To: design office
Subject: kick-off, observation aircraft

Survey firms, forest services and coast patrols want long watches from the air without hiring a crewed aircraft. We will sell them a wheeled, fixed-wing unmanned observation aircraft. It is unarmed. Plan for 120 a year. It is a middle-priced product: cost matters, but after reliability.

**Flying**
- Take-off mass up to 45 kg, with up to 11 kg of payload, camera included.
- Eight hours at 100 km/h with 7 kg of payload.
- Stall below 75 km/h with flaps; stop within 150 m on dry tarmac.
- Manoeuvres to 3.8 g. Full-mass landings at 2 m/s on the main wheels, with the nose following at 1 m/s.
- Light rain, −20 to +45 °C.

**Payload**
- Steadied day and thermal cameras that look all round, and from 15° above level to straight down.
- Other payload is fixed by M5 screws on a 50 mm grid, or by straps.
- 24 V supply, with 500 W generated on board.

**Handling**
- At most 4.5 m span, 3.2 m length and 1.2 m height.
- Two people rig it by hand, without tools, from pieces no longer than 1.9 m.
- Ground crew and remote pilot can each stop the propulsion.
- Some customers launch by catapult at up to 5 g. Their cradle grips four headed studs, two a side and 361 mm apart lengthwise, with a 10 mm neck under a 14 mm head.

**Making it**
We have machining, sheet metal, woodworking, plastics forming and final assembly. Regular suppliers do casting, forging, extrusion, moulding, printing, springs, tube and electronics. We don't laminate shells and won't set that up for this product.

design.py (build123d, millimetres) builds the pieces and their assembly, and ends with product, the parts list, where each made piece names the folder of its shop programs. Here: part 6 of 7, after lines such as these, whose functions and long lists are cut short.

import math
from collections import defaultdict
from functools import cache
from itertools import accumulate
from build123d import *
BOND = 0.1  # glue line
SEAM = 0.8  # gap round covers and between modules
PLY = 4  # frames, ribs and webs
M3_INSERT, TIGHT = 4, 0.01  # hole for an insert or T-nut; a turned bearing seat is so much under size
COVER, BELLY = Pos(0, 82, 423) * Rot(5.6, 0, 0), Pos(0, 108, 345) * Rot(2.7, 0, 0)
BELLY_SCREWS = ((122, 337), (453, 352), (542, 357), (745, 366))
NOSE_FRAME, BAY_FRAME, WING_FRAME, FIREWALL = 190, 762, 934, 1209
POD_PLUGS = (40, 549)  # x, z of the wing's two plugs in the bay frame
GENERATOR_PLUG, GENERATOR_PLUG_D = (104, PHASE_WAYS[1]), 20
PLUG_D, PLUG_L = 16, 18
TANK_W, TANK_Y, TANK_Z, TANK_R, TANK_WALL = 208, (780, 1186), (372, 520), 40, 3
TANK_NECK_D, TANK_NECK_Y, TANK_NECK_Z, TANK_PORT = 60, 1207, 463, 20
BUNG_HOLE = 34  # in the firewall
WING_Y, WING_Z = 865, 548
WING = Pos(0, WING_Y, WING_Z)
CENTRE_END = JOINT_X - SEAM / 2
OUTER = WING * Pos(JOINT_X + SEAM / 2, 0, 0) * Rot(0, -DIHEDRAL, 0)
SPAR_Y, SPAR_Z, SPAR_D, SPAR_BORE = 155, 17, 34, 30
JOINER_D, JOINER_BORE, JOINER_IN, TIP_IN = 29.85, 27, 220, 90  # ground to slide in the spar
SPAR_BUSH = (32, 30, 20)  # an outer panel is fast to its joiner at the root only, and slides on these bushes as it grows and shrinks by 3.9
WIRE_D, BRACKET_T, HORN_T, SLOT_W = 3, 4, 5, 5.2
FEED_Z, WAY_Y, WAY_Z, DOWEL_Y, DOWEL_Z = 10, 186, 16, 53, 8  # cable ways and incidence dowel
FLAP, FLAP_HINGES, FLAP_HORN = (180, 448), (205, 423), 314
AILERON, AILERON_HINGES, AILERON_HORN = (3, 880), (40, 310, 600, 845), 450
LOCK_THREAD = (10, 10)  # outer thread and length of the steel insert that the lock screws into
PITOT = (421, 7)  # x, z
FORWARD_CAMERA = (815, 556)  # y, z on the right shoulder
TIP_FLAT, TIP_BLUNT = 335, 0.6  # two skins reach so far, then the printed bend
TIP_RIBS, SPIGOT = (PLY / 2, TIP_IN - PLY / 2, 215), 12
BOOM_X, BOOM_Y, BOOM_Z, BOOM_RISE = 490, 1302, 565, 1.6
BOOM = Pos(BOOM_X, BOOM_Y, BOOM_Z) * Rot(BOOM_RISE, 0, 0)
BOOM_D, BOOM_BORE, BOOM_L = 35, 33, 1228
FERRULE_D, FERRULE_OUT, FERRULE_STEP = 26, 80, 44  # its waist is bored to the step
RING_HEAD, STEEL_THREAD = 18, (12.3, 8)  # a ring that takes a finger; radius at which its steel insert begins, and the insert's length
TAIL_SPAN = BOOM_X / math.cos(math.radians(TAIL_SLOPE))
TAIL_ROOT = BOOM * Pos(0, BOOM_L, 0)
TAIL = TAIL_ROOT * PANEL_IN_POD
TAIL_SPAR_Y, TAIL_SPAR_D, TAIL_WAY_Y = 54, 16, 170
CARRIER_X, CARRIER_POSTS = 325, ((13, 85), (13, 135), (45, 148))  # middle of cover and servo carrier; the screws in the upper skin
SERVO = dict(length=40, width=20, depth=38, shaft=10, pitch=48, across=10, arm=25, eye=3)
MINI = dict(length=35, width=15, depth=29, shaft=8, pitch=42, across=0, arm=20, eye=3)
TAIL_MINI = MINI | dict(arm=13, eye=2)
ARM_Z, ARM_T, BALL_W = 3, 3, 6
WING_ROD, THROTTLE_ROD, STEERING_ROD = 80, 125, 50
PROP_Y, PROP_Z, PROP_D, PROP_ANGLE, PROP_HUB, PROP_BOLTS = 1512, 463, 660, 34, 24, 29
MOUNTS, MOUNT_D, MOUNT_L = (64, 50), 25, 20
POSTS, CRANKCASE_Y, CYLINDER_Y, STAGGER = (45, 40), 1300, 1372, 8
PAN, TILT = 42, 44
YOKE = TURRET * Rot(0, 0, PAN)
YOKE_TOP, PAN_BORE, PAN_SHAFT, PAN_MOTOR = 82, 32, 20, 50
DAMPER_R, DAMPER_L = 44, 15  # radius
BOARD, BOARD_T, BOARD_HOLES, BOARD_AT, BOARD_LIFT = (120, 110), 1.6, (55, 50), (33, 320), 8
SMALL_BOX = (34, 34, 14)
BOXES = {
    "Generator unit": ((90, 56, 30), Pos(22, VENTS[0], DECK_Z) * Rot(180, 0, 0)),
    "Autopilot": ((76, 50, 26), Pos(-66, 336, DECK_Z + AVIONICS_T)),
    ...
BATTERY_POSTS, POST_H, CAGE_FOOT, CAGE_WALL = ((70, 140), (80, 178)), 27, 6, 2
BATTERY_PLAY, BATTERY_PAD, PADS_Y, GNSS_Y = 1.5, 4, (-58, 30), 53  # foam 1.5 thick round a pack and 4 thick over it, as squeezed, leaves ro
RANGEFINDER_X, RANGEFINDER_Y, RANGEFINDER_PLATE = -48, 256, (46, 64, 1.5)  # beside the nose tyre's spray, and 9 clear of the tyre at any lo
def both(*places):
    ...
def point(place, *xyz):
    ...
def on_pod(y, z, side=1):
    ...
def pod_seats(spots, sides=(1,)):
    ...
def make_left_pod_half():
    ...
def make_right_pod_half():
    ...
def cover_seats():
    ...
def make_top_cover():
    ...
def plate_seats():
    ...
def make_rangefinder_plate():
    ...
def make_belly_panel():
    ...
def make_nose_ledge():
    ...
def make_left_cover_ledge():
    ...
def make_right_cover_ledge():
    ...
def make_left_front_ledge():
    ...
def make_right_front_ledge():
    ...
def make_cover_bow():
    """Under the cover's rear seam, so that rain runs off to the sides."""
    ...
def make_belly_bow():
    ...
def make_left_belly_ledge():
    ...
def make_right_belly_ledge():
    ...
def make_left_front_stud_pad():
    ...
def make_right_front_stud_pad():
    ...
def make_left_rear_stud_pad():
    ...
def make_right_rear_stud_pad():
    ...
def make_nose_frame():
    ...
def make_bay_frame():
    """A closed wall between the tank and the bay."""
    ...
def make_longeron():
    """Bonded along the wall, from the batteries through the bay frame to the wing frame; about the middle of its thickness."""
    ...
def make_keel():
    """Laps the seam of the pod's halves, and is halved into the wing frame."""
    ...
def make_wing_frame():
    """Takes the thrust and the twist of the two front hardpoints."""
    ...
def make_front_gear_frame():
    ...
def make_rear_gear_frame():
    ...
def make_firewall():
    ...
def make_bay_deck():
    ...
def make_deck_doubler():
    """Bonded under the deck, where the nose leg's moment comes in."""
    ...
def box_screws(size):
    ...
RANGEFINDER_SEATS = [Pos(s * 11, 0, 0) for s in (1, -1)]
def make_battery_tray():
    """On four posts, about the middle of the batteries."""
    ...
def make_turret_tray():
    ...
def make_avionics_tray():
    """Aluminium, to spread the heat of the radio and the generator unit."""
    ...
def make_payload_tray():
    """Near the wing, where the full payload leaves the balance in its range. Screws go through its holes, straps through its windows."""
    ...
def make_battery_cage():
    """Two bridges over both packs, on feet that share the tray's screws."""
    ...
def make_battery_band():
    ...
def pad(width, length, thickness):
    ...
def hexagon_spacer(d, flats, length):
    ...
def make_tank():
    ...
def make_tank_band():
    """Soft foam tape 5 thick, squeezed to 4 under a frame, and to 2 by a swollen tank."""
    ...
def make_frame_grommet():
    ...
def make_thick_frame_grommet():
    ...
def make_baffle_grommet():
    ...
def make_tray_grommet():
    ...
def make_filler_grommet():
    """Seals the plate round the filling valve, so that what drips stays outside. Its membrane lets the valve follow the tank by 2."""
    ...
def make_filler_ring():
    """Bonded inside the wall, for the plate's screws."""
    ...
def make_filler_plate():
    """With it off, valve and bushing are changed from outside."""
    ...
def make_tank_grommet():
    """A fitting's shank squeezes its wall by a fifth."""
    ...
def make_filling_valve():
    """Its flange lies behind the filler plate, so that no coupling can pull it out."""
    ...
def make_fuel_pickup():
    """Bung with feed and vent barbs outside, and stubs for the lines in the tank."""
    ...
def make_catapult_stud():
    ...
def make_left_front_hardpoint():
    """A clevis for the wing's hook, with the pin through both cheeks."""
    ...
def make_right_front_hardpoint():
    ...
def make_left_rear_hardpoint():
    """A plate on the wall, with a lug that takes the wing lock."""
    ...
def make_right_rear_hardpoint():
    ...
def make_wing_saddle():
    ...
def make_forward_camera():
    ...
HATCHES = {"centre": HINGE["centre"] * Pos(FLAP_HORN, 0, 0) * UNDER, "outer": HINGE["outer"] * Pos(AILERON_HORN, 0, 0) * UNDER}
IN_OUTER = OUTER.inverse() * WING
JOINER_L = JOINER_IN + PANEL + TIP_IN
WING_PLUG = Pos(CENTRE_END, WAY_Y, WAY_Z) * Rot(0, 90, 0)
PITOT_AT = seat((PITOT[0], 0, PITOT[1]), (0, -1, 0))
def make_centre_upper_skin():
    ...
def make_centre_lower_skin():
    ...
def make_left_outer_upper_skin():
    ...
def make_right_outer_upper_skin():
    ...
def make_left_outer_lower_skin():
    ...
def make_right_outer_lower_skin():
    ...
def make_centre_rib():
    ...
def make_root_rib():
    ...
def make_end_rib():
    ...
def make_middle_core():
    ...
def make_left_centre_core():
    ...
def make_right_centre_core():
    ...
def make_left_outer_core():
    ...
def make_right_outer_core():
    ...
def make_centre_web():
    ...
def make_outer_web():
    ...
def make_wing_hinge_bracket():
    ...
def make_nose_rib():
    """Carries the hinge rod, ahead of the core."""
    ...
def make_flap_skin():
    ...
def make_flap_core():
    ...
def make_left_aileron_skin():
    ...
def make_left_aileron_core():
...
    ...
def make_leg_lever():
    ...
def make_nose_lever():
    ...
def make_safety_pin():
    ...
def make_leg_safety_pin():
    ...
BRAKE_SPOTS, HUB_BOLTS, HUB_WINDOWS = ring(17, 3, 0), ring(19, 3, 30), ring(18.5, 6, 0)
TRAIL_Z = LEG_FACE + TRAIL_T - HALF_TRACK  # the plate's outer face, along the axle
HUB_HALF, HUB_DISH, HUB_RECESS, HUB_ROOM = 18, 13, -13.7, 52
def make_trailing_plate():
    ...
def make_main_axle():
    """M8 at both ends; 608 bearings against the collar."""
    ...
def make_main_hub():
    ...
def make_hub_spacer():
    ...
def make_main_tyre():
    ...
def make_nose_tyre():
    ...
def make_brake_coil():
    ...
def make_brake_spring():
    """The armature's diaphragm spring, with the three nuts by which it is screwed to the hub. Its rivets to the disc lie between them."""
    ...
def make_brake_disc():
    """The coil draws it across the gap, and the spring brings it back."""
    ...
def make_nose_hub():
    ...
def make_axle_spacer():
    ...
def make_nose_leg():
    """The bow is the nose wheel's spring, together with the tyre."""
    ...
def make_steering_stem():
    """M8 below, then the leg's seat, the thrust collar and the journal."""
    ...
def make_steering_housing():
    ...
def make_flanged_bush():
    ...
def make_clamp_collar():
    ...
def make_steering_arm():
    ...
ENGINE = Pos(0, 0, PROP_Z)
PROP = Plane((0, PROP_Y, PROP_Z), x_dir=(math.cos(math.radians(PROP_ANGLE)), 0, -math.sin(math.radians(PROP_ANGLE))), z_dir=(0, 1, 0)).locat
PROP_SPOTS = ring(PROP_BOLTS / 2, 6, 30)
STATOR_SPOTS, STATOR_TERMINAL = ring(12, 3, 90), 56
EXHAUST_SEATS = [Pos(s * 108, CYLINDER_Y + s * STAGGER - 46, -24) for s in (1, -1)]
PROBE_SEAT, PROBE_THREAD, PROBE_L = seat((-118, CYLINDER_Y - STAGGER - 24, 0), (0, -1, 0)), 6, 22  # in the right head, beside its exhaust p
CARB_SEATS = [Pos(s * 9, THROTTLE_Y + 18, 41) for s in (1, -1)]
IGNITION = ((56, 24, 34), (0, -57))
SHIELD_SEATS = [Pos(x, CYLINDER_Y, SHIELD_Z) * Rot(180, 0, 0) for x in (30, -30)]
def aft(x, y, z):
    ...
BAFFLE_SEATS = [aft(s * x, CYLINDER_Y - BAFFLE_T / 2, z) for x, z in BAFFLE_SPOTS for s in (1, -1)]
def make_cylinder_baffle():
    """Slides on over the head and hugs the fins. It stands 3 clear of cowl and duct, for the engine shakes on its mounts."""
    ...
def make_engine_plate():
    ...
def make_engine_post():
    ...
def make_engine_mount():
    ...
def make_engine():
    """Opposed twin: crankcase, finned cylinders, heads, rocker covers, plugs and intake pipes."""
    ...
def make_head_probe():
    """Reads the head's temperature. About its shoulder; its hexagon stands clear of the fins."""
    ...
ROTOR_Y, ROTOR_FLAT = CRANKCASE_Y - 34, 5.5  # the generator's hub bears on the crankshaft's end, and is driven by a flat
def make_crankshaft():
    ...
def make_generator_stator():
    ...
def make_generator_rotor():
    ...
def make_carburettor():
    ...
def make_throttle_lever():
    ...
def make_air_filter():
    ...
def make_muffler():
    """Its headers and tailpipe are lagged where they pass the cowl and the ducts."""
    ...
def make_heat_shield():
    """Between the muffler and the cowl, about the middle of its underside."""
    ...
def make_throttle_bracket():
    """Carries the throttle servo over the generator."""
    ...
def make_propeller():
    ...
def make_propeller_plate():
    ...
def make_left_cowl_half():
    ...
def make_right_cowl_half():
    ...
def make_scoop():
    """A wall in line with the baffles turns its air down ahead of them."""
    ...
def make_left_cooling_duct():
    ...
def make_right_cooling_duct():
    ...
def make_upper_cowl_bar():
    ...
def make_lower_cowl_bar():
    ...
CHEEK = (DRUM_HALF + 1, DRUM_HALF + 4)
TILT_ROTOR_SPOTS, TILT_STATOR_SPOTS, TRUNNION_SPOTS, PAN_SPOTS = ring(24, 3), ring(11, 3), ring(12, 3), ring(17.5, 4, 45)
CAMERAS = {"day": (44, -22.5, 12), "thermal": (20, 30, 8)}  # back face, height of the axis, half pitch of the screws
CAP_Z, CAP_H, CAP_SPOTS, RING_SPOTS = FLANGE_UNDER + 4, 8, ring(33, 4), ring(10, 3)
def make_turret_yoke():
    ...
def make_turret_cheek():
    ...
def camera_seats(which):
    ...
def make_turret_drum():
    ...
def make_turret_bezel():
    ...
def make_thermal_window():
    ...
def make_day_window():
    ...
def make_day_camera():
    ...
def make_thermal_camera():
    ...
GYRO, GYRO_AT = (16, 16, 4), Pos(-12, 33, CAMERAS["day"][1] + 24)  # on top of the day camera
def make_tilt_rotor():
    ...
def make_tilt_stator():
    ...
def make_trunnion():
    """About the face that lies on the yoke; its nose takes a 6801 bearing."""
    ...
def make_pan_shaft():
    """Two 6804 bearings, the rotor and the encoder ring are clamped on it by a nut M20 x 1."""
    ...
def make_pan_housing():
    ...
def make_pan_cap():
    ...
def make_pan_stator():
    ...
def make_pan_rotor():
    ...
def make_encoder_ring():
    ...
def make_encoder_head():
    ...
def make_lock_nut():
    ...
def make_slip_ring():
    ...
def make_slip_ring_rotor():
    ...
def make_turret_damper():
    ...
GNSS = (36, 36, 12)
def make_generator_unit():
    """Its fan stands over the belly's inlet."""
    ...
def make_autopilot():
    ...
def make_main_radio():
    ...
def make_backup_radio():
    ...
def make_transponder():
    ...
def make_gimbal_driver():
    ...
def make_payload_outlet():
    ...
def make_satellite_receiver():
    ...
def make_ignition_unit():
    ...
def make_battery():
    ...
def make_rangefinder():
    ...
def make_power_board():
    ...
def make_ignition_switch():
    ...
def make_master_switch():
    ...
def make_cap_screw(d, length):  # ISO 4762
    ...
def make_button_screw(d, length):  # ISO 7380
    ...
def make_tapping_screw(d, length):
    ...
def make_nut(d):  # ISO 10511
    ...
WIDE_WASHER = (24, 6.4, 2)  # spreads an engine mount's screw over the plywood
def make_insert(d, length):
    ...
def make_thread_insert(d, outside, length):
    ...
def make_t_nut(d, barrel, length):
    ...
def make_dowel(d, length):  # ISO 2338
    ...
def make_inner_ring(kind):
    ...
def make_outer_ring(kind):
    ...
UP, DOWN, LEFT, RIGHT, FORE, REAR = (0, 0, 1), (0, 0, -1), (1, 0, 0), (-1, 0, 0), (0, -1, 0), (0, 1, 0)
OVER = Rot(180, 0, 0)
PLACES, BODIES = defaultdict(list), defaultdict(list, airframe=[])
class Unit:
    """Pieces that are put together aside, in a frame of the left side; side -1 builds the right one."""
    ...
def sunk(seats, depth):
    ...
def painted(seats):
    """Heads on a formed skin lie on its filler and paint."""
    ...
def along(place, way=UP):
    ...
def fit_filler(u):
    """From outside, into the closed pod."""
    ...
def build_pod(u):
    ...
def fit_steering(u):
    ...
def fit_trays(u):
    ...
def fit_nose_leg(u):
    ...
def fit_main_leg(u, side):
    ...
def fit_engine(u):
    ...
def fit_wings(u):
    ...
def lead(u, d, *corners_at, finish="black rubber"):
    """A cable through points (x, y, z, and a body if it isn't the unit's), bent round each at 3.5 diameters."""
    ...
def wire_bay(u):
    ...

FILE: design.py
def wire_turret():
    u, z, top = Unit("", YOKE, body="camera pan"), YOKE_TOP - 1.6, CAP_Z + CAP_H - 33
    for y in (1, -1):  # tilt motor and its encoder
        lead(u, 1.6, (1.5, y, top), (1.5, y, z), (58, y, z), (60, y, 0), (50, y, 0), (CHEEK[0] - 1, y, -3))
    day, thermal, gyro = CAMERAS["day"][1], CAMERAS["thermal"][1], point(GYRO_AT, -GYRO[0] / 2, 0, GYRO[2] / 2)
    for y, inside in ((0, [(-32, 0, 0), (-32, 0, day), (-24, 0, day)]), (-1.7, [(-32, -1.7, 0), (-32, -1.7, thermal), (-17, -1.7, thermal)]), (1.7, [(-32, 1.7, 0), (-32, gyro.Y, gyro.Z), gyro])):
        level = z + 0.7 if y else z - 0.7
        lead(u, 1.6, (-1.5, y, top), (-1.5, y, level), (-58, y, level), (-60, y, 0), *[(*point(Rot(TILT, 0, 0), *p), "camera tilt") for p in inside])


def servo_end(servo, size):
    """Into the bottom of a servo's case."""
    return [point(servo, 0, size["length"] / 2, -size["depth"] - gap) for gap in (14, 0)]


def wire_wing(side):
    u, x = Unit("", WING, side), POD_PLUGS[0]
    plug = BAY_FRAME + PLY + PLUG_L - WING_Y, POD_PLUGS[1] - WING_Z

    def loop(dz):
        """Slack under the saddle, so that the wing can be held 150 over the pod while the plug is pushed in."""
        at_plug, at_wing = plug[1] + dz, FEED_Z + dz
        return [(x, plug[0], at_plug), (x, -68, at_plug), (78, -68, at_plug), (78, -46, at_plug), (6, -46, at_wing), (6, -22, at_wing)]

    def feed(dx, dz):
        """From the plug, through the leading edge and under the spar."""
        return [*loop(dz), (x + dx, -22, FEED_Z + dz), *((x + dx, y, FEED_Z + dz / 3) for y in (0, 35)), (x + dx, SPAR_Y - 35, -6), (x + dx, SPAR_Y + 18, -6)]

    to_boom = BOOM_IN_WING * FRONT_FERRULE * Pos(0, 0, FERRULE_OUT + SEAM + PLUG_L)
    lead(u, 3, *feed(-4, -1.5), (x - 4, 228, 12), (248, 228, 12), *servo_end(HATCHES["centre"] * WING_SERVO, SERVO))
    lead(u, 3, *feed(4, 1.5), (x + 4, WAY_Y - 2, 6), (85, WAY_Y - 2, WAY_Z), point(WING_PLUG, 0, -2, -PLUG_L))
    lead(u, 3, *feed(0, -4.5), (x, WAY_Y + 3, 6), (80, WAY_Y + 3, WAY_Z), (BOOM_X, WAY_Y + 3, WAY_Z), point(to_boom, 0, 0, 60), to_boom.position)
    if side > 0:
        lead(u, 2.5, *feed(0, 4.5)[:-2], (x, 84, 13), (PITOT[0], 84, 13), point(PITOT_AT, 0, 0, -40), point(PITOT_AT, 0, 0, -16))
    else:
        camera_at = WING.inverse() * on_pod(*FORWARD_CAMERA)
        lead(u, 2, *loop(4.5), (60, -22, FEED_Z + 4.5), point(camera_at, 0, 0, -20), point(camera_at, 0, 0, -6))
    u, way = Unit("", OUTER, side), IN_OUTER * WING_PLUG
    end = servo_end(HATCHES["outer"] * WING_SERVO, SERVO)
    lead(u, 3, point(way, 0, 2, PLUG_L), point(way, 0, 2, end[0].X), *end)
    lead(u, 2, point(way, 0, -2, PLUG_L), point(TIP_PLUG, 0, -2, -PLUG_L))
    in_tip = [(60, *TIP_WAY), (TIP_RIBS[2] + 10, *TIP_WAY), (TIP_FLAT - 20, 226, 8), (352, 228, 8), (390, 270, 14), (420, 322, 31), *LIGHT_WAY, LIGHT_WAY[1] + (0.7, 0, 10), point(tip_light(), 0, 0, -3)]
    lead(u, 2, point(TIP_PLUG, 0, 0, PLUG_L), *[point(TIP_ROOT, *p) for p in in_tip])
    reach = FERRULE_OUT + SEAM - PLUG_L
    lead(Unit("", BOOM, side), 4, (0, -reach, 0), (0, BOOM_L + reach, 0))
    u, start = Unit("", TAIL, side), FERRULE_OUT + SEAM + PLUG_L - 1
    for x, y in ((29, -1.6), (-29, 1.6)):
        lead(u, 2.5, (TAIL_SPAN, start, y), (TAIL_SPAN, TAIL_WAY_Y + y, y), (CARRIER_X + x, TAIL_WAY_Y + y, y), (CARRIER_X + x, point(TAIL_SERVO, 0, MINI["length"] - MINI["shaft"], 0).Y, -3))
    lead(Unit("", TAIL_ROOT, side), 1.6, (2.5, start + 1, 0), (2.5, 200, 1), point(TAIL_LIGHT, 0, 0, -35), point(TAIL_LIGHT, 0, 0, -5))


def aircraft():
    u = Unit("aircraft")
    build_pod(u)
    fit_filler(u)
    fit_steering(u)
    fit_trays(u)
    belly = Unit("belly panel")
    belly.put("Belly panel", BELLY)
    belly.put("Rangefinder plate", way=DOWN, travel=20)
    belly.screw("Tapping screw 2.2x6.5", sunk(plate_seats(), -RANGEFINDER_PLATE[2] - 4 * BOND))
    u.take(belly, DOWN, 180)
    u.screw("Button screw M4x8", sunk(painted(both(*pod_seats(BELLY_SCREWS))), -BOND / 2))  # the shallow panel stays a little thicker
    fit_nose_leg(u)
    for side in (1, -1):
        fit_main_leg(u, side)
    fit_engine(u)
    fit_wings(u)
    u.put("Top cover", COVER, along(COVER), 200)
    u.screw("Ring screw M4x8", painted(cover_seats()[:1]))
    u.screw("Button screw M4x8", painted(cover_seats()[1:]))
    wire_bay(u)
    wire_turret()
    for side in (1, -1):
        wire_wing(side)
    return u.steps


def copies(name, piece):
    return [place * piece for place in PLACES[name]]


# ================================================================ what the pieces are
GREY, BLACK = "#dcdee4 paint", "#1c1c1e paint"
ALU, HARD_ALU, STEEL, STAINLESS = "aluminium 6061-T6", "aluminium 7075-T6", "alloy steel 42CrMo4", "stainless steel 304"
# Material, finish, names; * stands for a left and a right piece.
MADE = (
    ("ABS", GREY, "*pod half, Top cover, Belly panel, Centre upper skin, Centre lower skin, *outer upper skin, *outer lower skin, *tail upper skin, *tail lower skin, "
                  "*tip upper skin, *tip lower skin, *aileron skin, Flap skin, Rudder upper skin, *rudder lower skin, Tail servo cover"),
    ("PPSU", "#dcdee4 plastic", "*cowl half"),  # the sheet comes in the aircraft's colour
    ("ASA", GREY, "Turret yoke"),
    ("PA12", GREY, "Wing saddle, Centre trailing edge, *fixed trailing edge, *boom socket, *tip bend, *winglet, *servo hatch, *apex cap, *tail pod, "
                   "Turret cheek, Turret drum, Turret bezel, Scoop, *cooling duct, Rangefinder plate, Filler plate"),
    ("PA12", "white plastic", "Nose ledge, Belly bow, Cover bow, *front ledge, *cover ledge, *belly ledge, *front stud pad, *rear stud pad, *inner latch block, *outer latch block, "
                              "*tip lock block, Tail servo frame, Filler ring, Pitot block, Upper cowl bar, Lower cowl bar, Battery cage, Throttle bracket, Pan cap"),
    ("PA12", BLACK, "Nose hub"),
    ("plywood", "plywood", "Nose frame, Bay frame, Firewall, Bay deck, Deck doubler, Keel, Centre rib, Root rib, End rib, "
                           "Tip root rib, Tip inner rib, Tip outer rib, Tail rib, Centre web, Tail web, Hatch frame"),
    ("plywood", GREY, "Nose rib"),
    ("ABS", "white plastic", "Outer web"),
    ("phenolic laminate", "#3a2e26 plastic", "Battery tray, Wing hinge bracket"),
    ("foam", "#e6e2d3 plastic", "Middle core, *centre core, *outer core"),  # rigid and closed-celled
    ("foam", "#dcdee4 plastic", "Flap core, *aileron core, *rudder core"),
    ("HDPE", "black plastic", "Tank"),
    (ALU, "aluminium", "Gear beam, Engine plate, Engine post, Wing hook, Wing horn, Tail horn, Steering arm, Main hub, Axle spacer, Hub spacer, Boom ferrule, Tail ferrule, Tail socket, Tip lock pin, "
                       "Catapult stud, Propeller plate, Trunnion, Pan shaft, Pan housing, Avionics tray"),
    (ALU, "#1c1c1e anodised", "Hinge leaf"),
    (ALU, "#2a6fb8 anodised", "Steering housing, Clamp collar, Wing lock"),
    (HARD_ALU, GREY, "Nose leg, *main leg, Leg bridge"),
    (HARD_ALU, "aluminium", "Front gear frame, Rear gear frame, Wing frame, Longeron, Turret tray, Payload tray, Boom spine, *front hardpoint, *rear hardpoint, Tail link"),
    (HARD_ALU, "#1c1c1e anodised", "Trailing plate"),
    ("aluminium 5052-H32", "aluminium", "Heat shield, Cylinder baffle, Tail servo carrier"),
    (STAINLESS, "steel", "Apex strap"),
    (STEEL, "nickel", "Steering stem, Main axle"),
    ("FR4", "green plastic", "Power board"),
)
STANDARD = {"Cap screw": "ISO4762", "Button screw": "ISO7380", "Tapping screw": "TAPPING", "Nut": "ISO10511", "Dowel": "ISO2338", "Insert": "INSERT", "Washer": "ISO7089", "Wave washer": "DIN137"}
COARSE = {2: 0.4, 3: 0.5, 4: 0.7, 5: 0.8, 6: 1, 8: 1.25, 10: 1.5, 12: 0.75, 20: 1}


def threads(seats, d, depth, male=False):
    """Threads that run from their seats toward -z."""
    return [{"male": male, "d": d, "pitch": COARSE[d], "from": list(s.position), "to": list(point(s, 0, 0, -depth))} for s in seats]


def bought(name, finish, material, grams, *tapped):
    return {"bought": name, "finish": finish, "material": material, "grams": grams, **({"threads": sum(tapped, [])} if tapped else {})}


def cased(name, size, grams, finish=BLACK):
    return bought(name, finish, "aluminium", grams, threads([Pos(x, y, 0) * OVER for x, y in box_screws(size)], 3, 7))


def bobbin_threads(length, d):
    return threads([Pos(0, 0, length), OVER], d, 0.45 * length)


def arm_thread(size):
    return threads([Pos(0, size["arm"], ARM_Z + ARM_T)], size["eye"], ARM_T)

def bought_pieces():
    engine, carburettor = "four-stroke opposed twin 100 cc, 4.5 kW at 7000 rpm, with Hall pickup", "diaphragm carburettor with fuel pump"
    servo, mini = "sealed CAN servo 40 x 20, 24 V 0.8 A, 3.2 N m, with arm", "sealed CAN servo 35 x 15, 24 V 0.5 A, 1.3 N m, with arm"
    tail_servo = "sealed CAN servo 35 x 15, 24 V 0.6 A, 1.6 N m, with short arm"
    pan, tilt = "frameless torque motor 50 x 12, bore 20, 12 V 2 A", "gimbal motor 40 x 15 with encoder, 12 V 1 A"
    slip, lever = "capsule slip ring 12.4 mm, 18 ways 2 A", "adjustable clamp lever M8 with locking plunger"
    leg_lever, latch = "adjustable clamp lever M8 x 24 with locking plunger", "flat over-centre draw latch 100 x 14, self-locking"
    armature, phases, engine_plug = "brake armature 46 mm on its diaphragm spring", "locking power connector 20 mm, 3 ways 60 A for 4 mm2, keyed", "locking connector 16 mm, 8 ways 7.5 A, keyed"
    brake_plug = "sealed panel connector 8 mm, 2 ways 3 A, keyed"
    lead, carbon = "locking connector 16 mm, 19 ways 7.5 A, keyed", ("#2a2a2d plastic", "carbon fibre")
    pieces = {
        "Engine": bought(engine, "#4a4a4d paint", "aluminium", 2700, threads([aft(x, CRANKCASE_Y, z) * OVER for x, z in STATOR_SPOTS], 4, 10),
                         threads([s * Pos(0, dy, 0) * OVER for s in EXHAUST_SEATS for dy in (15, -15)], 4, 10), threads(sunk(CARB_SEATS, 4), 4, 10), threads(BAFFLE_SEATS, 3, 7),
                         threads([PROBE_SEAT], 4, PROBE_THREAD + 2)),
        "Head probe": bought("screw-in temperature probe M4 x 6, insulated Pt1000 to 300 C, two-wire PTFE lead", "steel", "stainless steel", 5, threads([Location()], 4, PROBE_THREAD, True)),
        "Crankshaft": bought(engine, "steel", "steel", 600, threads([ENGINE.inverse() * PROP * Pos(x, y, -PROP_HUB / 2) for x, y in PROP_SPOTS], 5, 14), threads([aft(0, ROTOR_Y, 0) * OVER], 6, 16)),
        "Generator stator": bought("starter-generator stator, three-phase 36 V 500 W", "copper", "steel", 380),
        "Generator rotor": bought("starter-generator magnet rotor 80 mm", "blackened steel", "steel", 270),
        "Carburettor": bought(carburettor, "aluminium", "aluminium", 110),
        "Throttle lever": bought(carburettor, "steel", "steel", 6, arm_thread(MINI)),
        "Air filter": bought("clamp-on air filter 20 mm", "black rubber", "rubber NBR", 20),
        "Muffler": bought("twin-inlet muffler with basalt-lagged pipes", "blackened steel", "stainless steel", 350, threads(SHIELD_SEATS, 4, 7)),
        "Engine mount": bought("rubber mount 25 x 20, M6", "black rubber", "rubber NBR", 25, bobbin_threads(MOUNT_L, 6)),
        "Ignition unit": cased("twin ignition unit 12 V 0.6 A", IGNITION[0], 130),
        "Propeller": bought("pusher propeller 26 x 16, two blades", "#161618 plastic", "carbon fibre", 190),  # about 5,000 rpm standing; it unloads to the engine's rated speed near the aircraft's top speed
        "Filling valve": bought("dry-break fuel filling valve, push-in 16 mm", "aluminium", "aluminium", 25),
        "Fuel pickup": bought("tank bung 16 mm with filter pickup, float-valve vent and level probe 5 V", "aluminium", "aluminium", 60),
        "Tank grommet": bought("fuel tank bushing 20 x 15", "black rubber", "rubber NBR", 2),
        "Tank band": bought("self-adhesive soft foam tape 10 x 5", "black rubber", "foam", 3),
        "Tank pad": bought("self-adhesive soft foam pad 100 x 60 x 20", "black rubber", "foam", 4),
        "Tank stop": bought("self-adhesive rubber washer 46 x 34 x 2", "black rubber", "rubber NBR", 2),
        "Battery band": bought("self-adhesive foam tape 10 x 2", "black rubber", "foam", 1),
        "Battery pad": bought("self-adhesive foam strip 96 x 12 x 6", "black rubber", "foam", 1),
        "Filler grommet": bought("soft membrane grommet 26 x 18, groove 2", "black rubber", "rubber NBR", 1.5),
        "Thick frame grommet": bought("cable grommet 9 x 6.5, groove 6", "black rubber", "rubber NBR", 0.6),
        "Wide washer": bought("wide washer M6, 24 x 2", "zinc steel", "steel", 6.6),
        "Frame grommet": bought("cable grommet 9 x 6.5, groove 4", "black rubber", "rubber NBR", 0.5),
        "Hook grommet": bought("plain cable bush 16 x 12 x 4", "black rubber", "rubber NBR", 0.4),
        "Baffle grommet": bought("cable grommet 9 x 6.5, groove 1", "black rubber", "rubber FKM", 0.4),
        "Tray grommet": bought("cable grommet 18 x 14, groove 2", "black rubber", "rubber NBR", 0.8),
        "Servo case": bought(servo, BLACK, "aluminium", 66),
        "Servo output": bought(servo, "aluminium", "aluminium", 8, arm_thread(SERVO)),
        "Mini servo case": bought(mini, BLACK, "aluminium", 36),
        "Mini servo output": bought(mini, "aluminium", "aluminium", 6, arm_thread(MINI)),
        "Tail servo case": bought(tail_servo, BLACK, "aluminium", 38),
        "Tail servo output": bought(tail_servo, "aluminium", "aluminium", 5, arm_thread(TAIL_MINI)),
        "Link screw": bought("shoulder screw 3 x 3.2, M2", "steel", "stainless steel", 0.5, threads([Location()], TAIL_MINI["eye"], ARM_T, True)),
        "Hinge tape": bought("woven aramid hinge tape 20 x 0.15", "#dcdee4 plastic", "fabric", 2) | {"flexible": True},
        "Centre spar": bought("carbon tube 34 x 30", *carbon, 320),
        "Wing joiner": bought("telescopic carbon tube 30 x 27, ground to 29.85 for a bore of 30", *carbon, 260),
        "Spar bush": bought("thin-walled plain bush 30 x 32 x 20", "white plastic", "PA6", 2.2),
        "Tip sleeve": bought("carbon tube 34 x 30", *carbon, 27),
        "Boom": bought("carbon tube 35 x 33", "#4b4b50 plastic", "carbon fibre", 205),
        "Tail spar": bought("carbon tube 16 x 14", *carbon, 44),
        "Flap wire": bought("carbon rod 3 mm", *carbon, 3),
        "Aileron wire": bought("carbon rod 3 mm", *carbon, 11),
        "Socket": bought("blind-mate socket 16 mm, 12 ways 5 A, keyed", "black plastic", "PA6", 6),
        "Plug": bought("blind-mate plug 16 mm, 12 ways 5 A, keyed", "black plastic", "PA6", 6),
        "Floating socket": bought("blind-mate socket 16 mm, 12 ways 5 A, keyed, contacts floating by 0.5", "black plastic", "PA6", 6),
        **{f"{name} {half}": bought(unit, "black plastic", "PA6", grams) for name, unit, grams in (("Generator", phases, 14), ("Engine", engine_plug, 8), ("Brake", brake_plug, 2)) for half in ("socket", "plug")},
        "Latch base": bought(latch, BLACK, "aluminium", 6),
        "Wing latch": bought(latch, BLACK, "aluminium", 8),
        "Latch keeper": bought("draw latch keeper M5", "blackened steel", "steel", 5, threads([Location()], 5, 7, True)),
        **{f"Ring screw M{d}x{length}": bought(f"folding-ring thumb screw M{d} x {length}", "steel", "stainless steel", grams, threads([Location()], d, length, True)) for d, length, grams in ((4, 8, 3), (5, 10, 6), (5, 16, 6))},
        "Locking insert": bought("key-locking thread insert M5 in M8 x 8, with self-locking inner thread", "steel", "stainless steel", 1.8, threads([Location()], 8, STEEL_THREAD[1], True), threads([Location()], 5, STEEL_THREAD[1])),
        "Lock insert": bought("key-locking thread insert M6 in M10 x 10", "steel", "stainless steel", 3.6, threads([Location()], LOCK_THREAD[0], LOCK_THREAD[1], True), threads([Location()], 6, LOCK_THREAD[1])),
        "Index plunger": bought("sprung index plunger M6, pin 4, stroke 4.5", BLACK, "stainless steel", 5, threads([Location()], 6, 7.5, True)),
        "Lock clip": bought("R-clip 1.6 for a boss of 17", "steel", "stainless spring steel", 1.4) | {"flexible": True},
        "Wing lead socket": bought(lead, "black plastic", "PA6", 8),
        "Wing lead plug": bought(lead, "black plastic", "PA6", 8),
        "Left navigation light": bought("LED navigation light, red behind a clear lens, 12 V 1 W", "clear", "PC", 3),
        "Right navigation light": bought("LED navigation light, green behind a clear lens, 12 V 1 W", "clear", "PC", 3),
        "Tail light": bought("LED navigation light, white, 12 V 1 W", "white plastic", "PC", 3),
        "Pitot tube": bought("pitot-static probe with airspeed sensor 12 V", BLACK, "aluminium", 18),
        "Forward camera": bought("forward-view camera 12 V 1 W", "black plastic", "ABS", 15),
        "Main tyre": bought("ribbed tyre 128 x 40", "black rubber", "foam rubber", 150),
        "Nose tyre": bought("tyre 150 x 31", "#969a9f rubber", "foam rubber", 130),
        "Brake coil": bought("electromagnetic brake coil 24 V 8 W, 3 N m", "blackened steel", "steel", 85, threads([Pos(x, y, TRAIL_Z) * OVER for x, y in BRAKE_SPOTS], 3, 7)),
        "Brake spring": bought(armature, "steel", "steel", 6, threads([Pos(x, y, HUB_RECESS) for x, y in HUB_BOLTS], 3, 3.5)),
        "Brake disc": bought(armature, "steel", "steel", 31),
        "Leg lever": bought(leg_lever, BLACK, "aluminium", 31, threads([Location()], 8, 24, True)),
        "Leg safety pin": bought(leg_lever, "#c0281e paint", "aluminium", 1),
        "Nose lever": bought(lever, BLACK, "aluminium", 22, threads([OVER], 8, 13)),
        "Safety pin": bought(lever, "#c0281e paint", "aluminium", 1),
        "Flanged bush": bought("flanged plain bush 12 x 14 x 13", "black plastic", "acetal (POM)", 1),
        "T-nut M3": bought("T-nut M3 x 4", "zinc steel", "steel", 0.8, threads([Pos(0, 0, 1)], 3, 5)),
        "T-nut M4": bought("T-nut M4 x 5", "zinc steel", "steel", 1.5, threads([Pos(0, 0, 1)], 4, 6)),
        "Board spacer": bought("hexagon spacer M3 x 8", "brass", "brass", 1.3, threads([Pos(0, 0, BOARD_LIFT)], 3, BOARD_LIFT)),
        "Battery post": bought("hexagon spacer M4 x 27", "aluminium", "aluminium", 2.5, threads([Pos(0, 0, POST_H)], 4, POST_H)),
        "Master switch": bought("locking toggle switch 28 V 30 A, bush M12", "steel", "steel", 22, threads([Pos(0, 0, 7)], 12, 9, True)),
        "Master switch nut": bought("panel nut M12", "steel", "steel", 2, threads([OVER], 12, 2.5)),
        "Ignition switch": bought("toggle switch 28 V 5 A, bush M6", "steel", "steel", 5, threads([Pos(0, 0, 5)], 6, 7, True)),
        "Switch nut": bought("panel nut M6", "steel", "steel", 0.6, threads([OVER], 6, 2)),
        "Battery": bought("lithium battery 6S 22.2 V 5 Ah with protection board and thermistor", "#23262e plastic", "lithium polymer", 720),
        "Generator unit": cased("fan-cooled rectifier, starter and charger unit 24 V 500 W, 45 A cranking, on CAN", BOXES["Generator unit"][0], 240, "aluminium"),
        "Autopilot": cased("autopilot 5 V 4 W with inertial and pressure sensors", BOXES["Autopilot"][0], 110),
        "Main radio": cased("data and video radio 24 V 20 W with aerial", BOXES["Main radio"][0], 150, "aluminium"),
        "Backup radio": cased("backup radio 5 V 3 W with aerial", BOXES["Backup radio"][0], 35),
        "Transponder": cased("transponder 24 V 3 W with aerial", BOXES["Transponder"][0], 40),
        "Satellite receiver": cased("satellite receiver with patch aerial 5 V 1 W", GNSS, 35),
        "Gimbal driver": cased("two-axis gimbal driver 24 V 2 A, on CAN, with 12 V for motors and cameras", SMALL_BOX, 30),
        "Gyro": bought("three-axis gyro and accelerometer module for the gimbal driver, 5 V", "black plastic", "PC", 3),
        "Payload outlet": cased("outlet box with a keyed socket, 24 V 3 A and CAN", SMALL_BOX, 20),
        "Rangefinder": bought("laser rangefinder 5 V 1 W", "black plastic", "ABS", 45, threads(RANGEFINDER_SEATS, 3, 7)),
        "Day camera": bought("30x zoom camera block 12 V 4 W", BLACK, "aluminium", 265, threads(camera_seats("day"), 3, 7)),
        "Thermal camera": bought("thermal camera core with lens 12 V 2 W", BLACK, "aluminium", 140, threads(camera_seats("thermal"), 3, 7)),
        "Day window": bought("coated glass window 2 mm", "#23262e plastic", "glass", 13),
        "Thermal window": bought("germanium window 2 mm", "#35333c plastic", "glass", 28),
        "Tilt motor stator": bought(tilt, BLACK, "steel", 55, threads([Pos(x, y, CHEEK[0]) for x, y in TILT_STATOR_SPOTS], 3, 7)),
        "Tilt motor rotor": bought(tilt, BLACK, "aluminium", 35),
        "Pan motor stator": bought(pan, "copper", "steel", 80),
        "Pan motor rotor": bought(pan, "blackened steel", "steel", 40),
        "Encoder ring": bought("magnetic encoder ring 34 x 20", "blackened steel", "steel", 14),
        "Encoder head": bought("magnetic encoder read head 5 V", "green plastic", "FR4", 7),
        "Lock nut": bought("slotted lock nut M20 x 1", "steel", "steel", 13, threads([OVER], 20, 6)),
        "Slip ring": bought(slip, "black plastic", "PC", 9),
        "Slip ring rotor": bought(slip, "black plastic", "PC", 2),
        "Turret damper": bought("rubber mount 15 x 15, M4", "black rubber", "rubber NBR", 6, bobbin_threads(DAMPER_L, 4)),
    }
    for name, length in (("Pushrod", WING_ROD), ("Long pushrod", THROTTLE_ROD), ("Steering rod", STEERING_ROD)):
        link = f"ball-link pushrod M3 x {length}"
        pieces |= {name: bought(link, "blackened steel", "steel", round(2 + 0.05 * length)), f"{name} ball": bought(link, "brass", "brass", 1)}
    return pieces


def all_pieces():
    pieces = bought_pieces()
    for material, finish, names in MADE:
        for name in names.split(", "):
            for piece in (f"Left {name[1:]}", f"Right {name[1:]}") if name[0] == "*" else (name,):
                pieces[piece] = {"folder": piece.lower().replace(" ", "_"), "material": material, "finish": finish}
    for name in ("Scoop", "Left cooling duct", "Right cooling duct"):
        pieces[name]["inside"] = BLACK
    for name in PLACES.keys() - pieces.keys():
        kind, size = name.rsplit(" ", 1)
        pieces[name] = {"bought": f"{STANDARD[kind]} {size}" if kind in STANDARD else "BEARING " + name.split()[1]}
    return {name: pieces[name] for name in PLACES}


if __name__ == "__main__":
    order = aircraft()
    assembly = Compound(children=[
        *copies("Left pod half", make_left_pod_half()),  # Left pod half
        *copies("Left cover ledge", make_left_cover_ledge()),  # Left cover ledge
        *copies("Left front ledge", make_left_front_ledge()),  # Left front ledge
        *copies("Longeron", make_longeron()),  # Longeron
        *copies("Left belly ledge", make_left_belly_ledge()),  # Left belly ledge
        *copies("Left front stud pad", make_left_front_stud_pad()),  # Left front stud pad
        *copies("Left rear stud pad", make_left_rear_stud_pad()),  # Left rear stud pad
        *copies("Left front hardpoint", make_left_front_hardpoint()),  # Left front hardpoint
        *copies("Left rear hardpoint", make_left_rear_hardpoint()),  # Left rear hardpoint
        *copies("Lock insert", make_thread_insert(6, *LOCK_THREAD)),  # Lock insert
        *copies("Catapult stud", make_catapult_stud()),  # Catapult stud
        *copies("Nose ledge", make_nose_ledge()),  # Nose ledge
        *copies("Belly bow", make_belly_bow()),  # Belly bow
        *copies("Cover bow", make_cover_bow()),  # Cover bow
        *copies("Tank", make_tank()),  # Tank
        *copies("Front gear frame", make_front_gear_frame()),  # Front gear frame
        *copies("Tank band", make_tank_band()),  # Tank band
        *copies("Frame grommet", make_frame_grommet()),  # Frame grommet
        *copies("Rear gear frame", make_rear_gear_frame()),  # Rear gear frame
        *copies("Wing frame", make_wing_frame()),  # Wing frame
        *copies("Keel", make_keel()),  # Keel
        *copies("Thick frame grommet", make_thick_frame_grommet()),  # Thick frame grommet
        *copies("Filler grommet", make_filler_grommet()),  # Filler grommet
        *copies("Filler plate", make_filler_plate()),  # Filler plate
        *copies("Filler ring", make_filler_ring()),  # Filler ring
        *copies("Tank pad", pad(100, 60, TANK_Y[0] - BAY_FRAME - PLY)),  # Tank pad
        *copies("Tank stop", tube(46, BUNG_HOLE, FIREWALL - TANK_NECK_Y)),  # Tank stop
        *copies("Gear beam", make_gear_beam()),  # Gear beam
        *copies("Leg bridge", make_leg_bridge()),  # Leg bridge
        *copies("Firewall", make_firewall()),  # Firewall
        *copies("Wide washer", tube(*WIDE_WASHER)),  # Wide washer
        *copies("Generator socket", make_socket(d=GENERATOR_PLUG_D)),  # Generator socket
        *copies("Generator plug", make_plug(GENERATOR_PLUG_D)),  # Generator plug
        *copies("Engine socket", make_socket()),  # Engine socket
        *copies("Engine plug", make_plug()),  # Engine plug
        *copies("Brake socket", make_brake_socket()),  # Brake socket
        *copies("Brake plug", make_brake_plug()),  # Brake plug
        *copies("Engine mount", make_engine_mount()),  # Engine mount
        *copies("Upper cowl bar", make_upper_cowl_bar()),  # Upper cowl bar
        *copies("Lower cowl bar", make_lower_cowl_bar()),  # Lower cowl bar
        *copies("Tank grommet", make_tank_grommet()),  # Tank grommet
        *copies("Fuel pickup", make_fuel_pickup()),  # Fuel pickup
        *copies("Filling valve", make_filling_valve()),  # Filling valve
        *copies("Bay frame", make_bay_frame()),  # Bay frame
        *copies("Wing lead socket", make_socket()),  # Wing lead socket
        *copies("Wing lead plug", make_plug()),  # Wing lead plug
        *copies("Bay deck", make_bay_deck()),  # Bay deck
        *copies("T-nut M4", make_t_nut(4, 5.5, 5)),  # T-nut M4
        *copies("Deck doubler", make_deck_doubler()),  # Deck doubler
        *copies("Nose frame", make_nose_frame()),  # Nose frame
        *copies("Right pod half", make_right_pod_half()),  # Right pod half
        *copies("Right cover ledge", make_right_cover_ledge()),  # Right cover ledge
        *copies("Right front ledge", make_right_front_ledge()),  # Right front ledge
        *copies("Right belly ledge", make_right_belly_ledge()),  # Right belly ledge
        *copies("Right front stud pad", make_right_front_stud_pad()),  # Right front stud pad
        *copies("Right rear stud pad", make_right_rear_stud_pad()),  # Right rear stud pad
        *copies("Right front hardpoint", make_right_front_hardpoint()),  # Right front hardpoint
        *copies("Right rear hardpoint", make_right_rear_hardpoint()),  # Right rear hardpoint
        *copies("Ignition switch", make_ignition_switch()),  # Ignition switch
        *copies("Switch nut", hexagon_spacer(6, 9, 2)),  # Switch nut
        *copies("Master switch", make_master_switch()),  # Master switch
        *copies("Master switch nut", hexagon_spacer(12, 15, 2.5)),  # Master switch nut
        *copies("Steering housing", make_steering_housing()),  # Steering housing
        *copies("Flanged bush", make_flanged_bush()),  # Flanged bush
        *copies("Steering stem", make_steering_stem()),  # Steering stem
        *copies("Steering arm", make_steering_arm()),  # Steering arm
        *copies("Servo case", make_servo_case()),  # Servo case
        *copies("Servo output", make_servo_output()),  # Servo output
        *copies("Steering rod", make_steering_rod()),  # Steering rod
        *copies("Steering rod ball", make_link_ball()),  # Steering rod ball
        *copies("Avionics tray", make_avionics_tray()),  # Avionics tray
        *copies("Tray grommet", make_tray_grommet()),  # Tray grommet
        *copies("Payload tray", make_payload_tray()),  # Payload tray
        *copies("Payload outlet", make_payload_outlet()),  # Payload outlet
        *copies("Generator unit", make_generator_unit()),  # Generator unit
        *copies("Autopilot", make_autopilot()),  # Autopilot
        *copies("Main radio", make_main_radio()),  # Main radio
        *copies("Backup radio", make_backup_radio()),  # Backup radio
        *copies("Transponder", make_transponder()),  # Transponder
        *copies("Board spacer", hexagon_spacer(3, 5.5, BOARD_LIFT)),  # Board spacer
        *copies("Power board", make_power_board()),  # Power board
        *copies("Battery tray", make_battery_tray()),  # Battery tray
        *copies("Rangefinder", make_rangefinder()),  # Rangefinder
        *copies("Battery cage", make_battery_cage()),  # Battery cage
        *copies("Battery post", hexagon_spacer(4, 7, POST_H)),  # Battery post
        *copies("Battery band", make_battery_band()),  # Battery band
        *copies("Battery pad", pad(96, 12, BATTERY_PAD)),  # Battery pad
        *copies("Satellite receiver", make_satellite_receiver()),  # Satellite receiver
        *copies("Turret yoke", make_turret_yoke()),  # Turret yoke
        *copies("Turret drum", make_turret_drum()),  # Turret drum
        *copies("Day camera", make_day_camera()),  # Day camera
        *copies("Gyro", pad(*GYRO)),  # Gyro
        *copies("Thermal camera", make_thermal_camera()),  # Thermal camera
        *copies("Tilt motor stator", make_tilt_stator()),  # Tilt motor stator
        *copies("Tilt motor rotor", make_tilt_rotor()),  # Tilt motor rotor
        *copies("Turret bezel", make_turret_bezel()),  # Turret bezel
        *copies("Thermal window", make_thermal_window()),  # Thermal window
        *copies("Day window", make_day_window()),  # Day window
        *copies("Trunnion", make_trunnion()),  # Trunnion
        *copies("Turret cheek", make_turret_cheek()),  # Turret cheek
        *copies("Pan shaft", make_pan_shaft()),  # Pan shaft
        *copies("Turret tray", make_turret_tray()),  # Turret tray
        *copies("Turret damper", make_turret_damper()),  # Turret damper
        *copies("Pan housing", make_pan_housing()),  # Pan housing
        *copies("Gimbal driver", make_gimbal_driver()),  # Gimbal driver
        *copies("Pan motor stator", make_pan_stator()),  # Pan motor stator
        *copies("Pan motor rotor", make_pan_rotor()),  # Pan motor rotor
        *copies("Encoder head", make_encoder_head()),  # Encoder head
        *copies("Encoder ring", make_encoder_ring()),  # Encoder ring
        *copies("Lock nut", make_lock_nut()),  # Lock nut
        *copies("Pan cap", make_pan_cap()),  # Pan cap
        *copies("Slip ring", make_slip_ring()),  # Slip ring
        *copies("Slip ring rotor", make_slip_ring_rotor()),  # Slip ring rotor
        *copies("Battery", make_battery()),  # Battery
        *copies("Belly panel", make_belly_panel()),  # Belly panel
        *copies("Rangefinder plate", make_rangefinder_plate()),  # Rangefinder plate
        *copies("Nose leg", make_nose_leg()),  # Nose leg
        *copies("Nose hub", make_nose_hub()),  # Nose hub
        *copies("Nose tyre", make_nose_tyre()),  # Nose tyre
        *copies("Axle spacer", make_axle_spacer()),  # Axle spacer
        *copies("Clamp collar", make_clamp_collar()),  # Clamp collar
        *copies("Nose lever", make_nose_lever()),  # Nose lever
        *copies("Safety pin", make_safety_pin()),  # Safety pin
        *copies("Left main leg", make_left_main_leg()),  # Left main leg
        *copies("Trailing plate", make_trailing_plate()),  # Trailing plate
        *copies("Main axle", make_main_axle()),  # Main axle
        *copies("Brake coil", make_brake_coil()),  # Brake coil
        *copies("Main hub", make_main_hub()),  # Main hub
        *copies("Main tyre", make_main_tyre()),  # Main tyre
        *copies("Brake disc", make_brake_disc()),  # Brake disc
        *copies("Brake spring", make_brake_spring()),  # Brake spring
        *copies("Hub spacer", make_hub_spacer()),  # Hub spacer
        *copies("Leg lever", make_leg_lever()),  # Leg lever
        *copies("Leg safety pin", make_leg_safety_pin()),  # Leg safety pin
        *copies("Right main leg", make_right_main_leg()),  # Right main leg
        *copies("Engine", make_engine()),  # Engine
        *copies("Crankshaft", make_crankshaft()),  # Crankshaft
        *copies("Head probe", make_head_probe()),  # Head probe
        *copies("Generator stator", make_generator_stator()),  # Generator stator
        *copies("Generator rotor", make_generator_rotor()),  # Generator rotor
        *copies("Carburettor", make_carburettor()),  # Carburettor
        *copies("Throttle lever", make_throttle_lever()),  # Throttle lever
        *copies("Air filter", make_air_filter()),  # Air filter
        *copies("Engine plate", make_engine_plate()),  # Engine plate
        *copies("Ignition unit", make_ignition_unit()),  # Ignition unit
        *copies("Throttle bracket", make_throttle_bracket()),  # Throttle bracket
        *copies("Mini servo case", make_mini_servo_case()),  # Mini servo case
        *copies("Mini servo output", make_mini_servo_output()),  # Mini servo output
        *copies("Engine post", make_engine_post()),  # Engine post
        *copies("Long pushrod", make_long_pushrod()),  # Long pushrod
        *copies("Long pushrod ball", make_link_ball()),  # Long pushrod ball
        *copies("Muffler", make_muffler()),  # Muffler
        *copies("Heat shield", make_heat_shield()),  # Heat shield
        *copies("Cylinder baffle", make_cylinder_baffle()),  # Cylinder baffle
        *copies("Baffle grommet", make_baffle_grommet()),  # Baffle grommet
        *copies("Left cowl half", make_left_cowl_half()),  # Left cowl half
        *copies("Right cowl half", make_right_cowl_half()),  # Right cowl half
        *copies("Scoop", make_scoop()),  # Scoop
        *copies("Left cooling duct", make_left_cooling_duct()),  # Left cooling duct
        *copies("Right cooling duct", make_right_cooling_duct()),  # Right cooling duct
        *copies("Propeller", make_propeller()),  # Propeller
        *copies("Propeller plate", make_propeller_plate()),  # Propeller plate
        *copies("Centre spar", tube(SPAR_D, SPAR_BORE, 2 * CENTRE_END)),  # Centre spar
        *copies("Middle core", make_middle_core()),  # Middle core
        *copies("Left centre core", make_left_centre_core()),  # Left centre core
        *copies("Right centre core", make_right_centre_core()),  # Right centre core
        *copies("Centre rib", make_centre_rib()),  # Centre rib
        *copies("Wing hook", make_wing_hook()),  # Wing hook
        *copies("Left boom socket", make_left_boom_socket()),  # Left boom socket
        *copies("Boom spine", make_boom_spine()),  # Boom spine
        *copies("Socket", make_socket()),  # Socket
        *copies("Floating socket", make_socket(0.5)),  # Floating socket
        *copies("Left inner latch block", make_left_inner_latch_block()),  # Left inner latch block
        *copies("Right boom socket", make_right_boom_socket()),  # Right boom socket
        *copies("Right inner latch block", make_right_inner_latch_block()),  # Right inner latch block
        *copies("Pitot block", make_pitot_block()),  # Pitot block
        *copies("Centre web", make_centre_web()),  # Centre web
        *copies("Wing hinge bracket", make_wing_hinge_bracket()),  # Wing hinge bracket
        *copies("Centre trailing edge", make_centre_trailing_edge()),  # Centre trailing edge
        *copies("Centre lower skin", make_centre_lower_skin()),  # Centre lower skin
        *copies("Hatch frame", make_hatch_frame()),  # Hatch frame
        *copies("T-nut M3", make_t_nut(3, M3_INSERT, PLY)),  # T-nut M3
        *copies("Centre upper skin", make_centre_upper_skin()),  # Centre upper skin
        *copies("Pitot tube", make_pitot_tube()),  # Pitot tube
        *copies("Wing saddle", make_wing_saddle()),  # Wing saddle
        *copies("Forward camera", make_forward_camera()),  # Forward camera
        *copies("Flap core", make_flap_core()),  # Flap core
        *copies("Nose rib", make_nose_rib()),  # Nose rib
        *copies("Flap skin", make_flap_skin()),  # Flap skin
        *copies("Wing horn", make_wing_horn()),  # Wing horn
        *copies("Flap wire", tube(WIRE_D, 0, CENTRE_END - FLAP[0] - 60)),  # Flap wire
        *copies("Left servo hatch", make_left_servo_hatch()),  # Left servo hatch
        *copies("Pushrod", make_pushrod()),  # Pushrod
        *copies("Pushrod ball", make_link_ball()),  # Pushrod ball
        *copies("Right servo hatch", make_right_servo_hatch()),  # Right servo hatch
        *copies("Wing lock", make_wing_lock()),  # Wing lock
        *copies("Lock clip", make_lock_clip()),  # Lock clip
        *copies("Hook grommet", tube(PLUG_D, 12, PLY)),  # Hook grommet
        *copies("Tail spar", tube(TAIL_SPAR_D, TAIL_SPAR_D - 2, TAIL_SPAR[1] - TAIL_SPAR[0])),  # Tail spar
        *copies("Tail rib", make_tail_rib()),  # Tail rib
        *copies("Left tail pod", make_left_tail_pod()),  # Left tail pod

        *copies("Tail socket", make_tail_socket()),  # Tail socket
        *copies("Tail light", make_tail_light()),  # Tail light
        *copies("Left apex cap", make_left_apex_cap()),  # Left apex cap
        *copies("Tail web", make_tail_web()),  # Tail web
        *copies("Hinge tape", make_hinge_tape()),  # Hinge tape
        *copies("Left tail lower skin", make_left_tail_lower_skin()),  # Left tail lower skin
        *copies("Left tail upper skin", make_left_tail_upper_skin()),  # Left tail upper skin
        *copies("Hinge leaf", make_hinge_leaf()),  # Hinge leaf
        *copies("Left rudder lower skin", make_left_rudder_lower_skin()),  # Left rudder lower skin
        *copies("Left rudder core", make_left_rudder_core()),  # Left rudder core
        *copies("Right rudder lower skin", make_right_rudder_lower_skin()),  # Right rudder lower skin
        *copies("Right rudder core", make_right_rudder_core()),  # Right rudder core
        *copies("Rudder upper skin", make_rudder_upper_skin()),  # Rudder upper skin
        *copies("Tail link", make_tail_link()),  # Tail link
        *copies("Link screw", make_link_screw()),  # Link screw
        *copies("Tail horn", make_tail_horn()),  # Tail horn
        *copies("Tail servo carrier", make_tail_servo_carrier()),  # Tail servo carrier
        *copies("Tail servo case", make_tail_servo_case()),  # Tail servo case
        *copies("Tail servo output", make_tail_servo_output()),  # Tail servo output
        *copies("Tail servo cover", make_tail_servo_cover()),  # Tail servo cover
        *copies("Apex strap", make_apex_strap()),  # Apex strap
        *copies("Tail servo frame", make_tail_servo_frame()),  # Tail servo frame
        *copies("Right tail pod", make_right_tail_pod()),  # Right tail pod
        *copies("Right apex cap", make_right_apex_cap()),  # Right apex cap
        *copies("Right tail lower skin", make_right_tail_lower_skin()),  # Right tail lower skin
        *copies("Right tail upper skin", make_right_tail_upper_skin()),  # Right tail upper skin
        *copies("Wing joiner", tube(JOINER_D, JOINER_BORE, JOINER_L)),  # Wing joiner
        *copies("Spar bush", tube(*SPAR_BUSH)),  # Spar bush
        *copies("Root rib", make_root_rib()),  # Root rib
        *copies("Left outer core", make_left_outer_core()),  # Left outer core
        *copies("Right outer core", make_right_outer_core()),  # Right outer core
        *copies("End rib", make_end_rib()),  # End rib
        *copies("Plug", make_plug()),  # Plug
        *copies("Left outer latch block", make_left_outer_latch_block()),  # Left outer latch block
        *copies("Tip lock pin", make_tip_lock_pin()),  # Tip lock pin
        *copies("Outer web", make_outer_web()),  # Outer web
        *copies("Left fixed trailing edge", make_left_fixed_trailing_edge()),  # Left fixed trailing edge
        *copies("Left outer lower skin", make_left_outer_lower_skin()),  # Left outer lower skin
        *copies("Left outer upper skin", make_left_outer_upper_skin()),  # Left outer upper skin
        *copies("Left aileron core", make_left_aileron_core()),  # Left aileron core
        *copies("Left aileron skin", make_left_aileron_skin()),  # Left aileron skin
        *copies("Aileron wire", tube(WIRE_D, 0, AILERON[1] - AILERON[0])),  # Aileron wire
        *copies("Tip sleeve", tube(SPAR_D, SPAR_BORE, TIP_SLEEVE[1] - TIP_SLEEVE[0])),  # Tip sleeve
        *copies("Tip root rib", make_tip_root_rib()),  # Tip root rib
        *copies("Tip inner rib", make_tip_inner_rib()),  # Tip inner rib
        *copies("Left tip lock block", make_left_tip_lock_block()),  # Left tip lock block
        *copies("Left tip lower skin", make_left_tip_lower_skin()),  # Left tip lower skin
        *copies("Tip outer rib", make_tip_outer_rib()),  # Tip outer rib
        *copies("Left tip bend", make_left_tip_bend()),  # Left tip bend
        *copies("Left tip upper skin", make_left_tip_upper_skin()),  # Left tip upper skin
        *copies("Left navigation light", make_winglet_light()),  # Left navigation light
        *copies("Left winglet", make_left_winglet()),  # Left winglet
        *copies("Wing latch", make_wing_latch()),  # Wing latch
        *copies("Latch base", make_latch_base()),  # Latch base
        *copies("Latch keeper", make_latch_keeper()),  # Latch keeper
        *copies("Boom", tube(BOOM_D, BOOM_BORE, BOOM_L)),  # Boom
        *copies("Boom ferrule", make_boom_ferrule()),  # Boom ferrule
        *copies("Tail ferrule", make_tail_ferrule()),  # Tail ferrule
        *copies("Locking insert", make_thread_insert(5, 8, STEEL_THREAD[1])),  # Locking insert
        *copies("Index plunger", make_index_plunger()),  # Index plunger
        *copies("Right outer latch block", make_right_outer_latch_block()),  # Right outer latch block
        *copies("Right fixed trailing edge", make_right_fixed_trailing_edge()),  # Right fixed trailing edge
        *copies("Right outer lower skin", make_right_outer_lower_skin()),  # Right outer lower skin
        *copies("Right outer upper skin", make_right_outer_upper_skin()),  # Right outer upper skin
        *copies("Right aileron core", make_right_aileron_core()),  # Right aileron core
        *copies("Right aileron skin", make_right_aileron_skin()),  # Right aileron skin
        *copies("Right tip lock block", make_right_tip_lock_block()),  # Right tip lock block
        *copies("Right tip lower skin", make_right_tip_lower_skin()),  # Right tip lower skin
        *copies("Right tip bend", make_right_tip_bend()),  # Right tip bend
        *copies("Right tip upper skin", make_right_tip_upper_skin()),  # Right tip upper skin
        *copies("Right navigation light", make_winglet_light()),  # Right navigation light
        *copies("Right winglet", make_right_winglet()),  # Right winglet
        *copies("Top cover", make_top_cover()),  # Top cover
        *copies("Bearing 608 inner ring", make_inner_ring("608")),  # Bearing 608 inner ring
        *copies("Bearing 608 outer ring", make_outer_ring("608")),  # Bearing 608 outer ring
        *copies("Bearing 6801 inner ring", make_inner_ring("6801")),  # Bearing 6801 inner ring
        *copies("Bearing 6801 outer ring", make_outer_ring("6801")),  # Bearing 6801 outer ring
        *copies("Bearing 6804 inner ring", make_inner_ring("6804")),  # Bearing 6804 inner ring
        *copies("Bearing 6804 outer ring", make_outer_ring("6804")),  # Bearing 6804 outer ring
        *copies("Button screw M3x6", make_button_screw(3, 6)),  # Button screw M3x6
        *copies("Button screw M3x5", make_button_screw(3, 5)),  # Button screw M3x5
        *copies("Button screw M3x8", make_button_screw(3, 8)),  # Button screw M3x8
        *copies("Button screw M3x10", make_button_screw(3, 10)),  # Button screw M3x10
        *copies("Button screw M3x14", make_button_screw(3, 14)),  # Button screw M3x14
        *copies("Button screw M4x6", make_button_screw(4, 6)),  # Button screw M4x6
        *copies("Button screw M4x8", make_button_screw(4, 8)),  # Button screw M4x8
        *copies("Button screw M4x10", make_button_screw(4, 10)),  # Button screw M4x10
        *copies("Button screw M4x16", make_button_screw(4, 16)),  # Button screw M4x16
        *copies("Button screw M4x20", make_button_screw(4, 20)),  # Button screw M4x20
        *copies("Button screw M5x10", make_button_screw(5, 10)),  # Button screw M5x10
        *copies("Button screw M5x12", make_button_screw(5, 12)),  # Button screw M5x12
        *copies("Button screw M5x16", make_button_screw(5, 16)),  # Button screw M5x16
        *copies("Button screw M6x12", make_button_screw(6, 12)),  # Button screw M6x12
        *copies("Button screw M6x16", make_button_screw(6, 16)),  # Button screw M6x16
        *copies("Button screw M6x20", make_button_screw(6, 20)),  # Button screw M6x20
        *copies("Button screw M8x65", make_button_screw(8, 65)),  # Button screw M8x65
        *copies("Cap screw M3x10", make_cap_screw(3, 10)),  # Cap screw M3x10
        *copies("Cap screw M3x30", make_cap_screw(3, 30)),  # Cap screw M3x30
        *copies("Cap screw M4x12", make_cap_screw(4, 12)),  # Cap screw M4x12
        *copies("Cap screw M4x14", make_cap_screw(4, 14)),  # Cap screw M4x14
        *copies("Cap screw M5x12", make_cap_screw(5, 12)),  # Cap screw M5x12
        *copies("Cap screw M5x16", make_cap_screw(5, 16)),  # Cap screw M5x16
        *copies("Cap screw M5x40", make_cap_screw(5, 40)),  # Cap screw M5x40
        *copies("Cap screw M6x16", make_cap_screw(6, 16)),  # Cap screw M6x16
        *copies("Cap screw M6x20", make_cap_screw(6, 20)),  # Cap screw M6x20
        *copies("Dowel 3x22", make_dowel(3, 22)),  # Dowel 3x22
        *copies("Dowel 4x8", make_dowel(4, 8)),  # Dowel 4x8
        *copies("Dowel 6x14", make_dowel(6, 14)),  # Dowel 6x14
        *copies("Dowel 8x18", make_dowel(8, 18)),  # Dowel 8x18
        *copies("Dowel 8x40", make_dowel(8, 40)),  # Dowel 8x40
        *copies("Insert M3x3", make_insert(3, 3)),  # Insert M3x3
        *copies("Insert M3x4", make_insert(3, 4)),  # Insert M3x4
        *copies("Insert M4x6", make_insert(4, 6)),  # Insert M4x6
        *copies("Insert M5x7", make_insert(5, 7)),  # Insert M5x7
        *copies("Insert M6x8", make_insert(6, 8)),  # Insert M6x8
        *copies("Nut M3", make_nut(3)),  # Nut M3
        *copies("Nut M4", make_nut(4)),  # Nut M4
        *copies("Nut M6", make_nut(6)),  # Nut M6
        *copies("Nut M8", make_nut(8)),  # Nut M8
        *copies("Ring screw M4x8", make_ring_screw(4, 8, 12)),  # Ring screw M4x8
        *copies("Ring screw M5x10", make_ring_screw(5, 10, RING_HEAD)),  # Ring screw M5x10
        *copies("Ring screw M5x16", make_ring_screw(5, 16, 15)),  # Ring screw M5x16
        *copies("Tapping screw 2.2x6.5", make_tapping_screw(2.2, 6.5)),  # Tapping screw 2.2x6.5
        *copies("Tapping screw 2.2x16", make_tapping_screw(2.2, 16)),  # Tapping screw 2.2x16
        *copies("Tapping screw 2.9x9.5", make_tapping_screw(2.9, 9.5)),  # Tapping screw 2.9x9.5
        *copies("Tapping screw 2.9x13", make_tapping_screw(2.9, 13)),  # Tapping screw 2.9x13
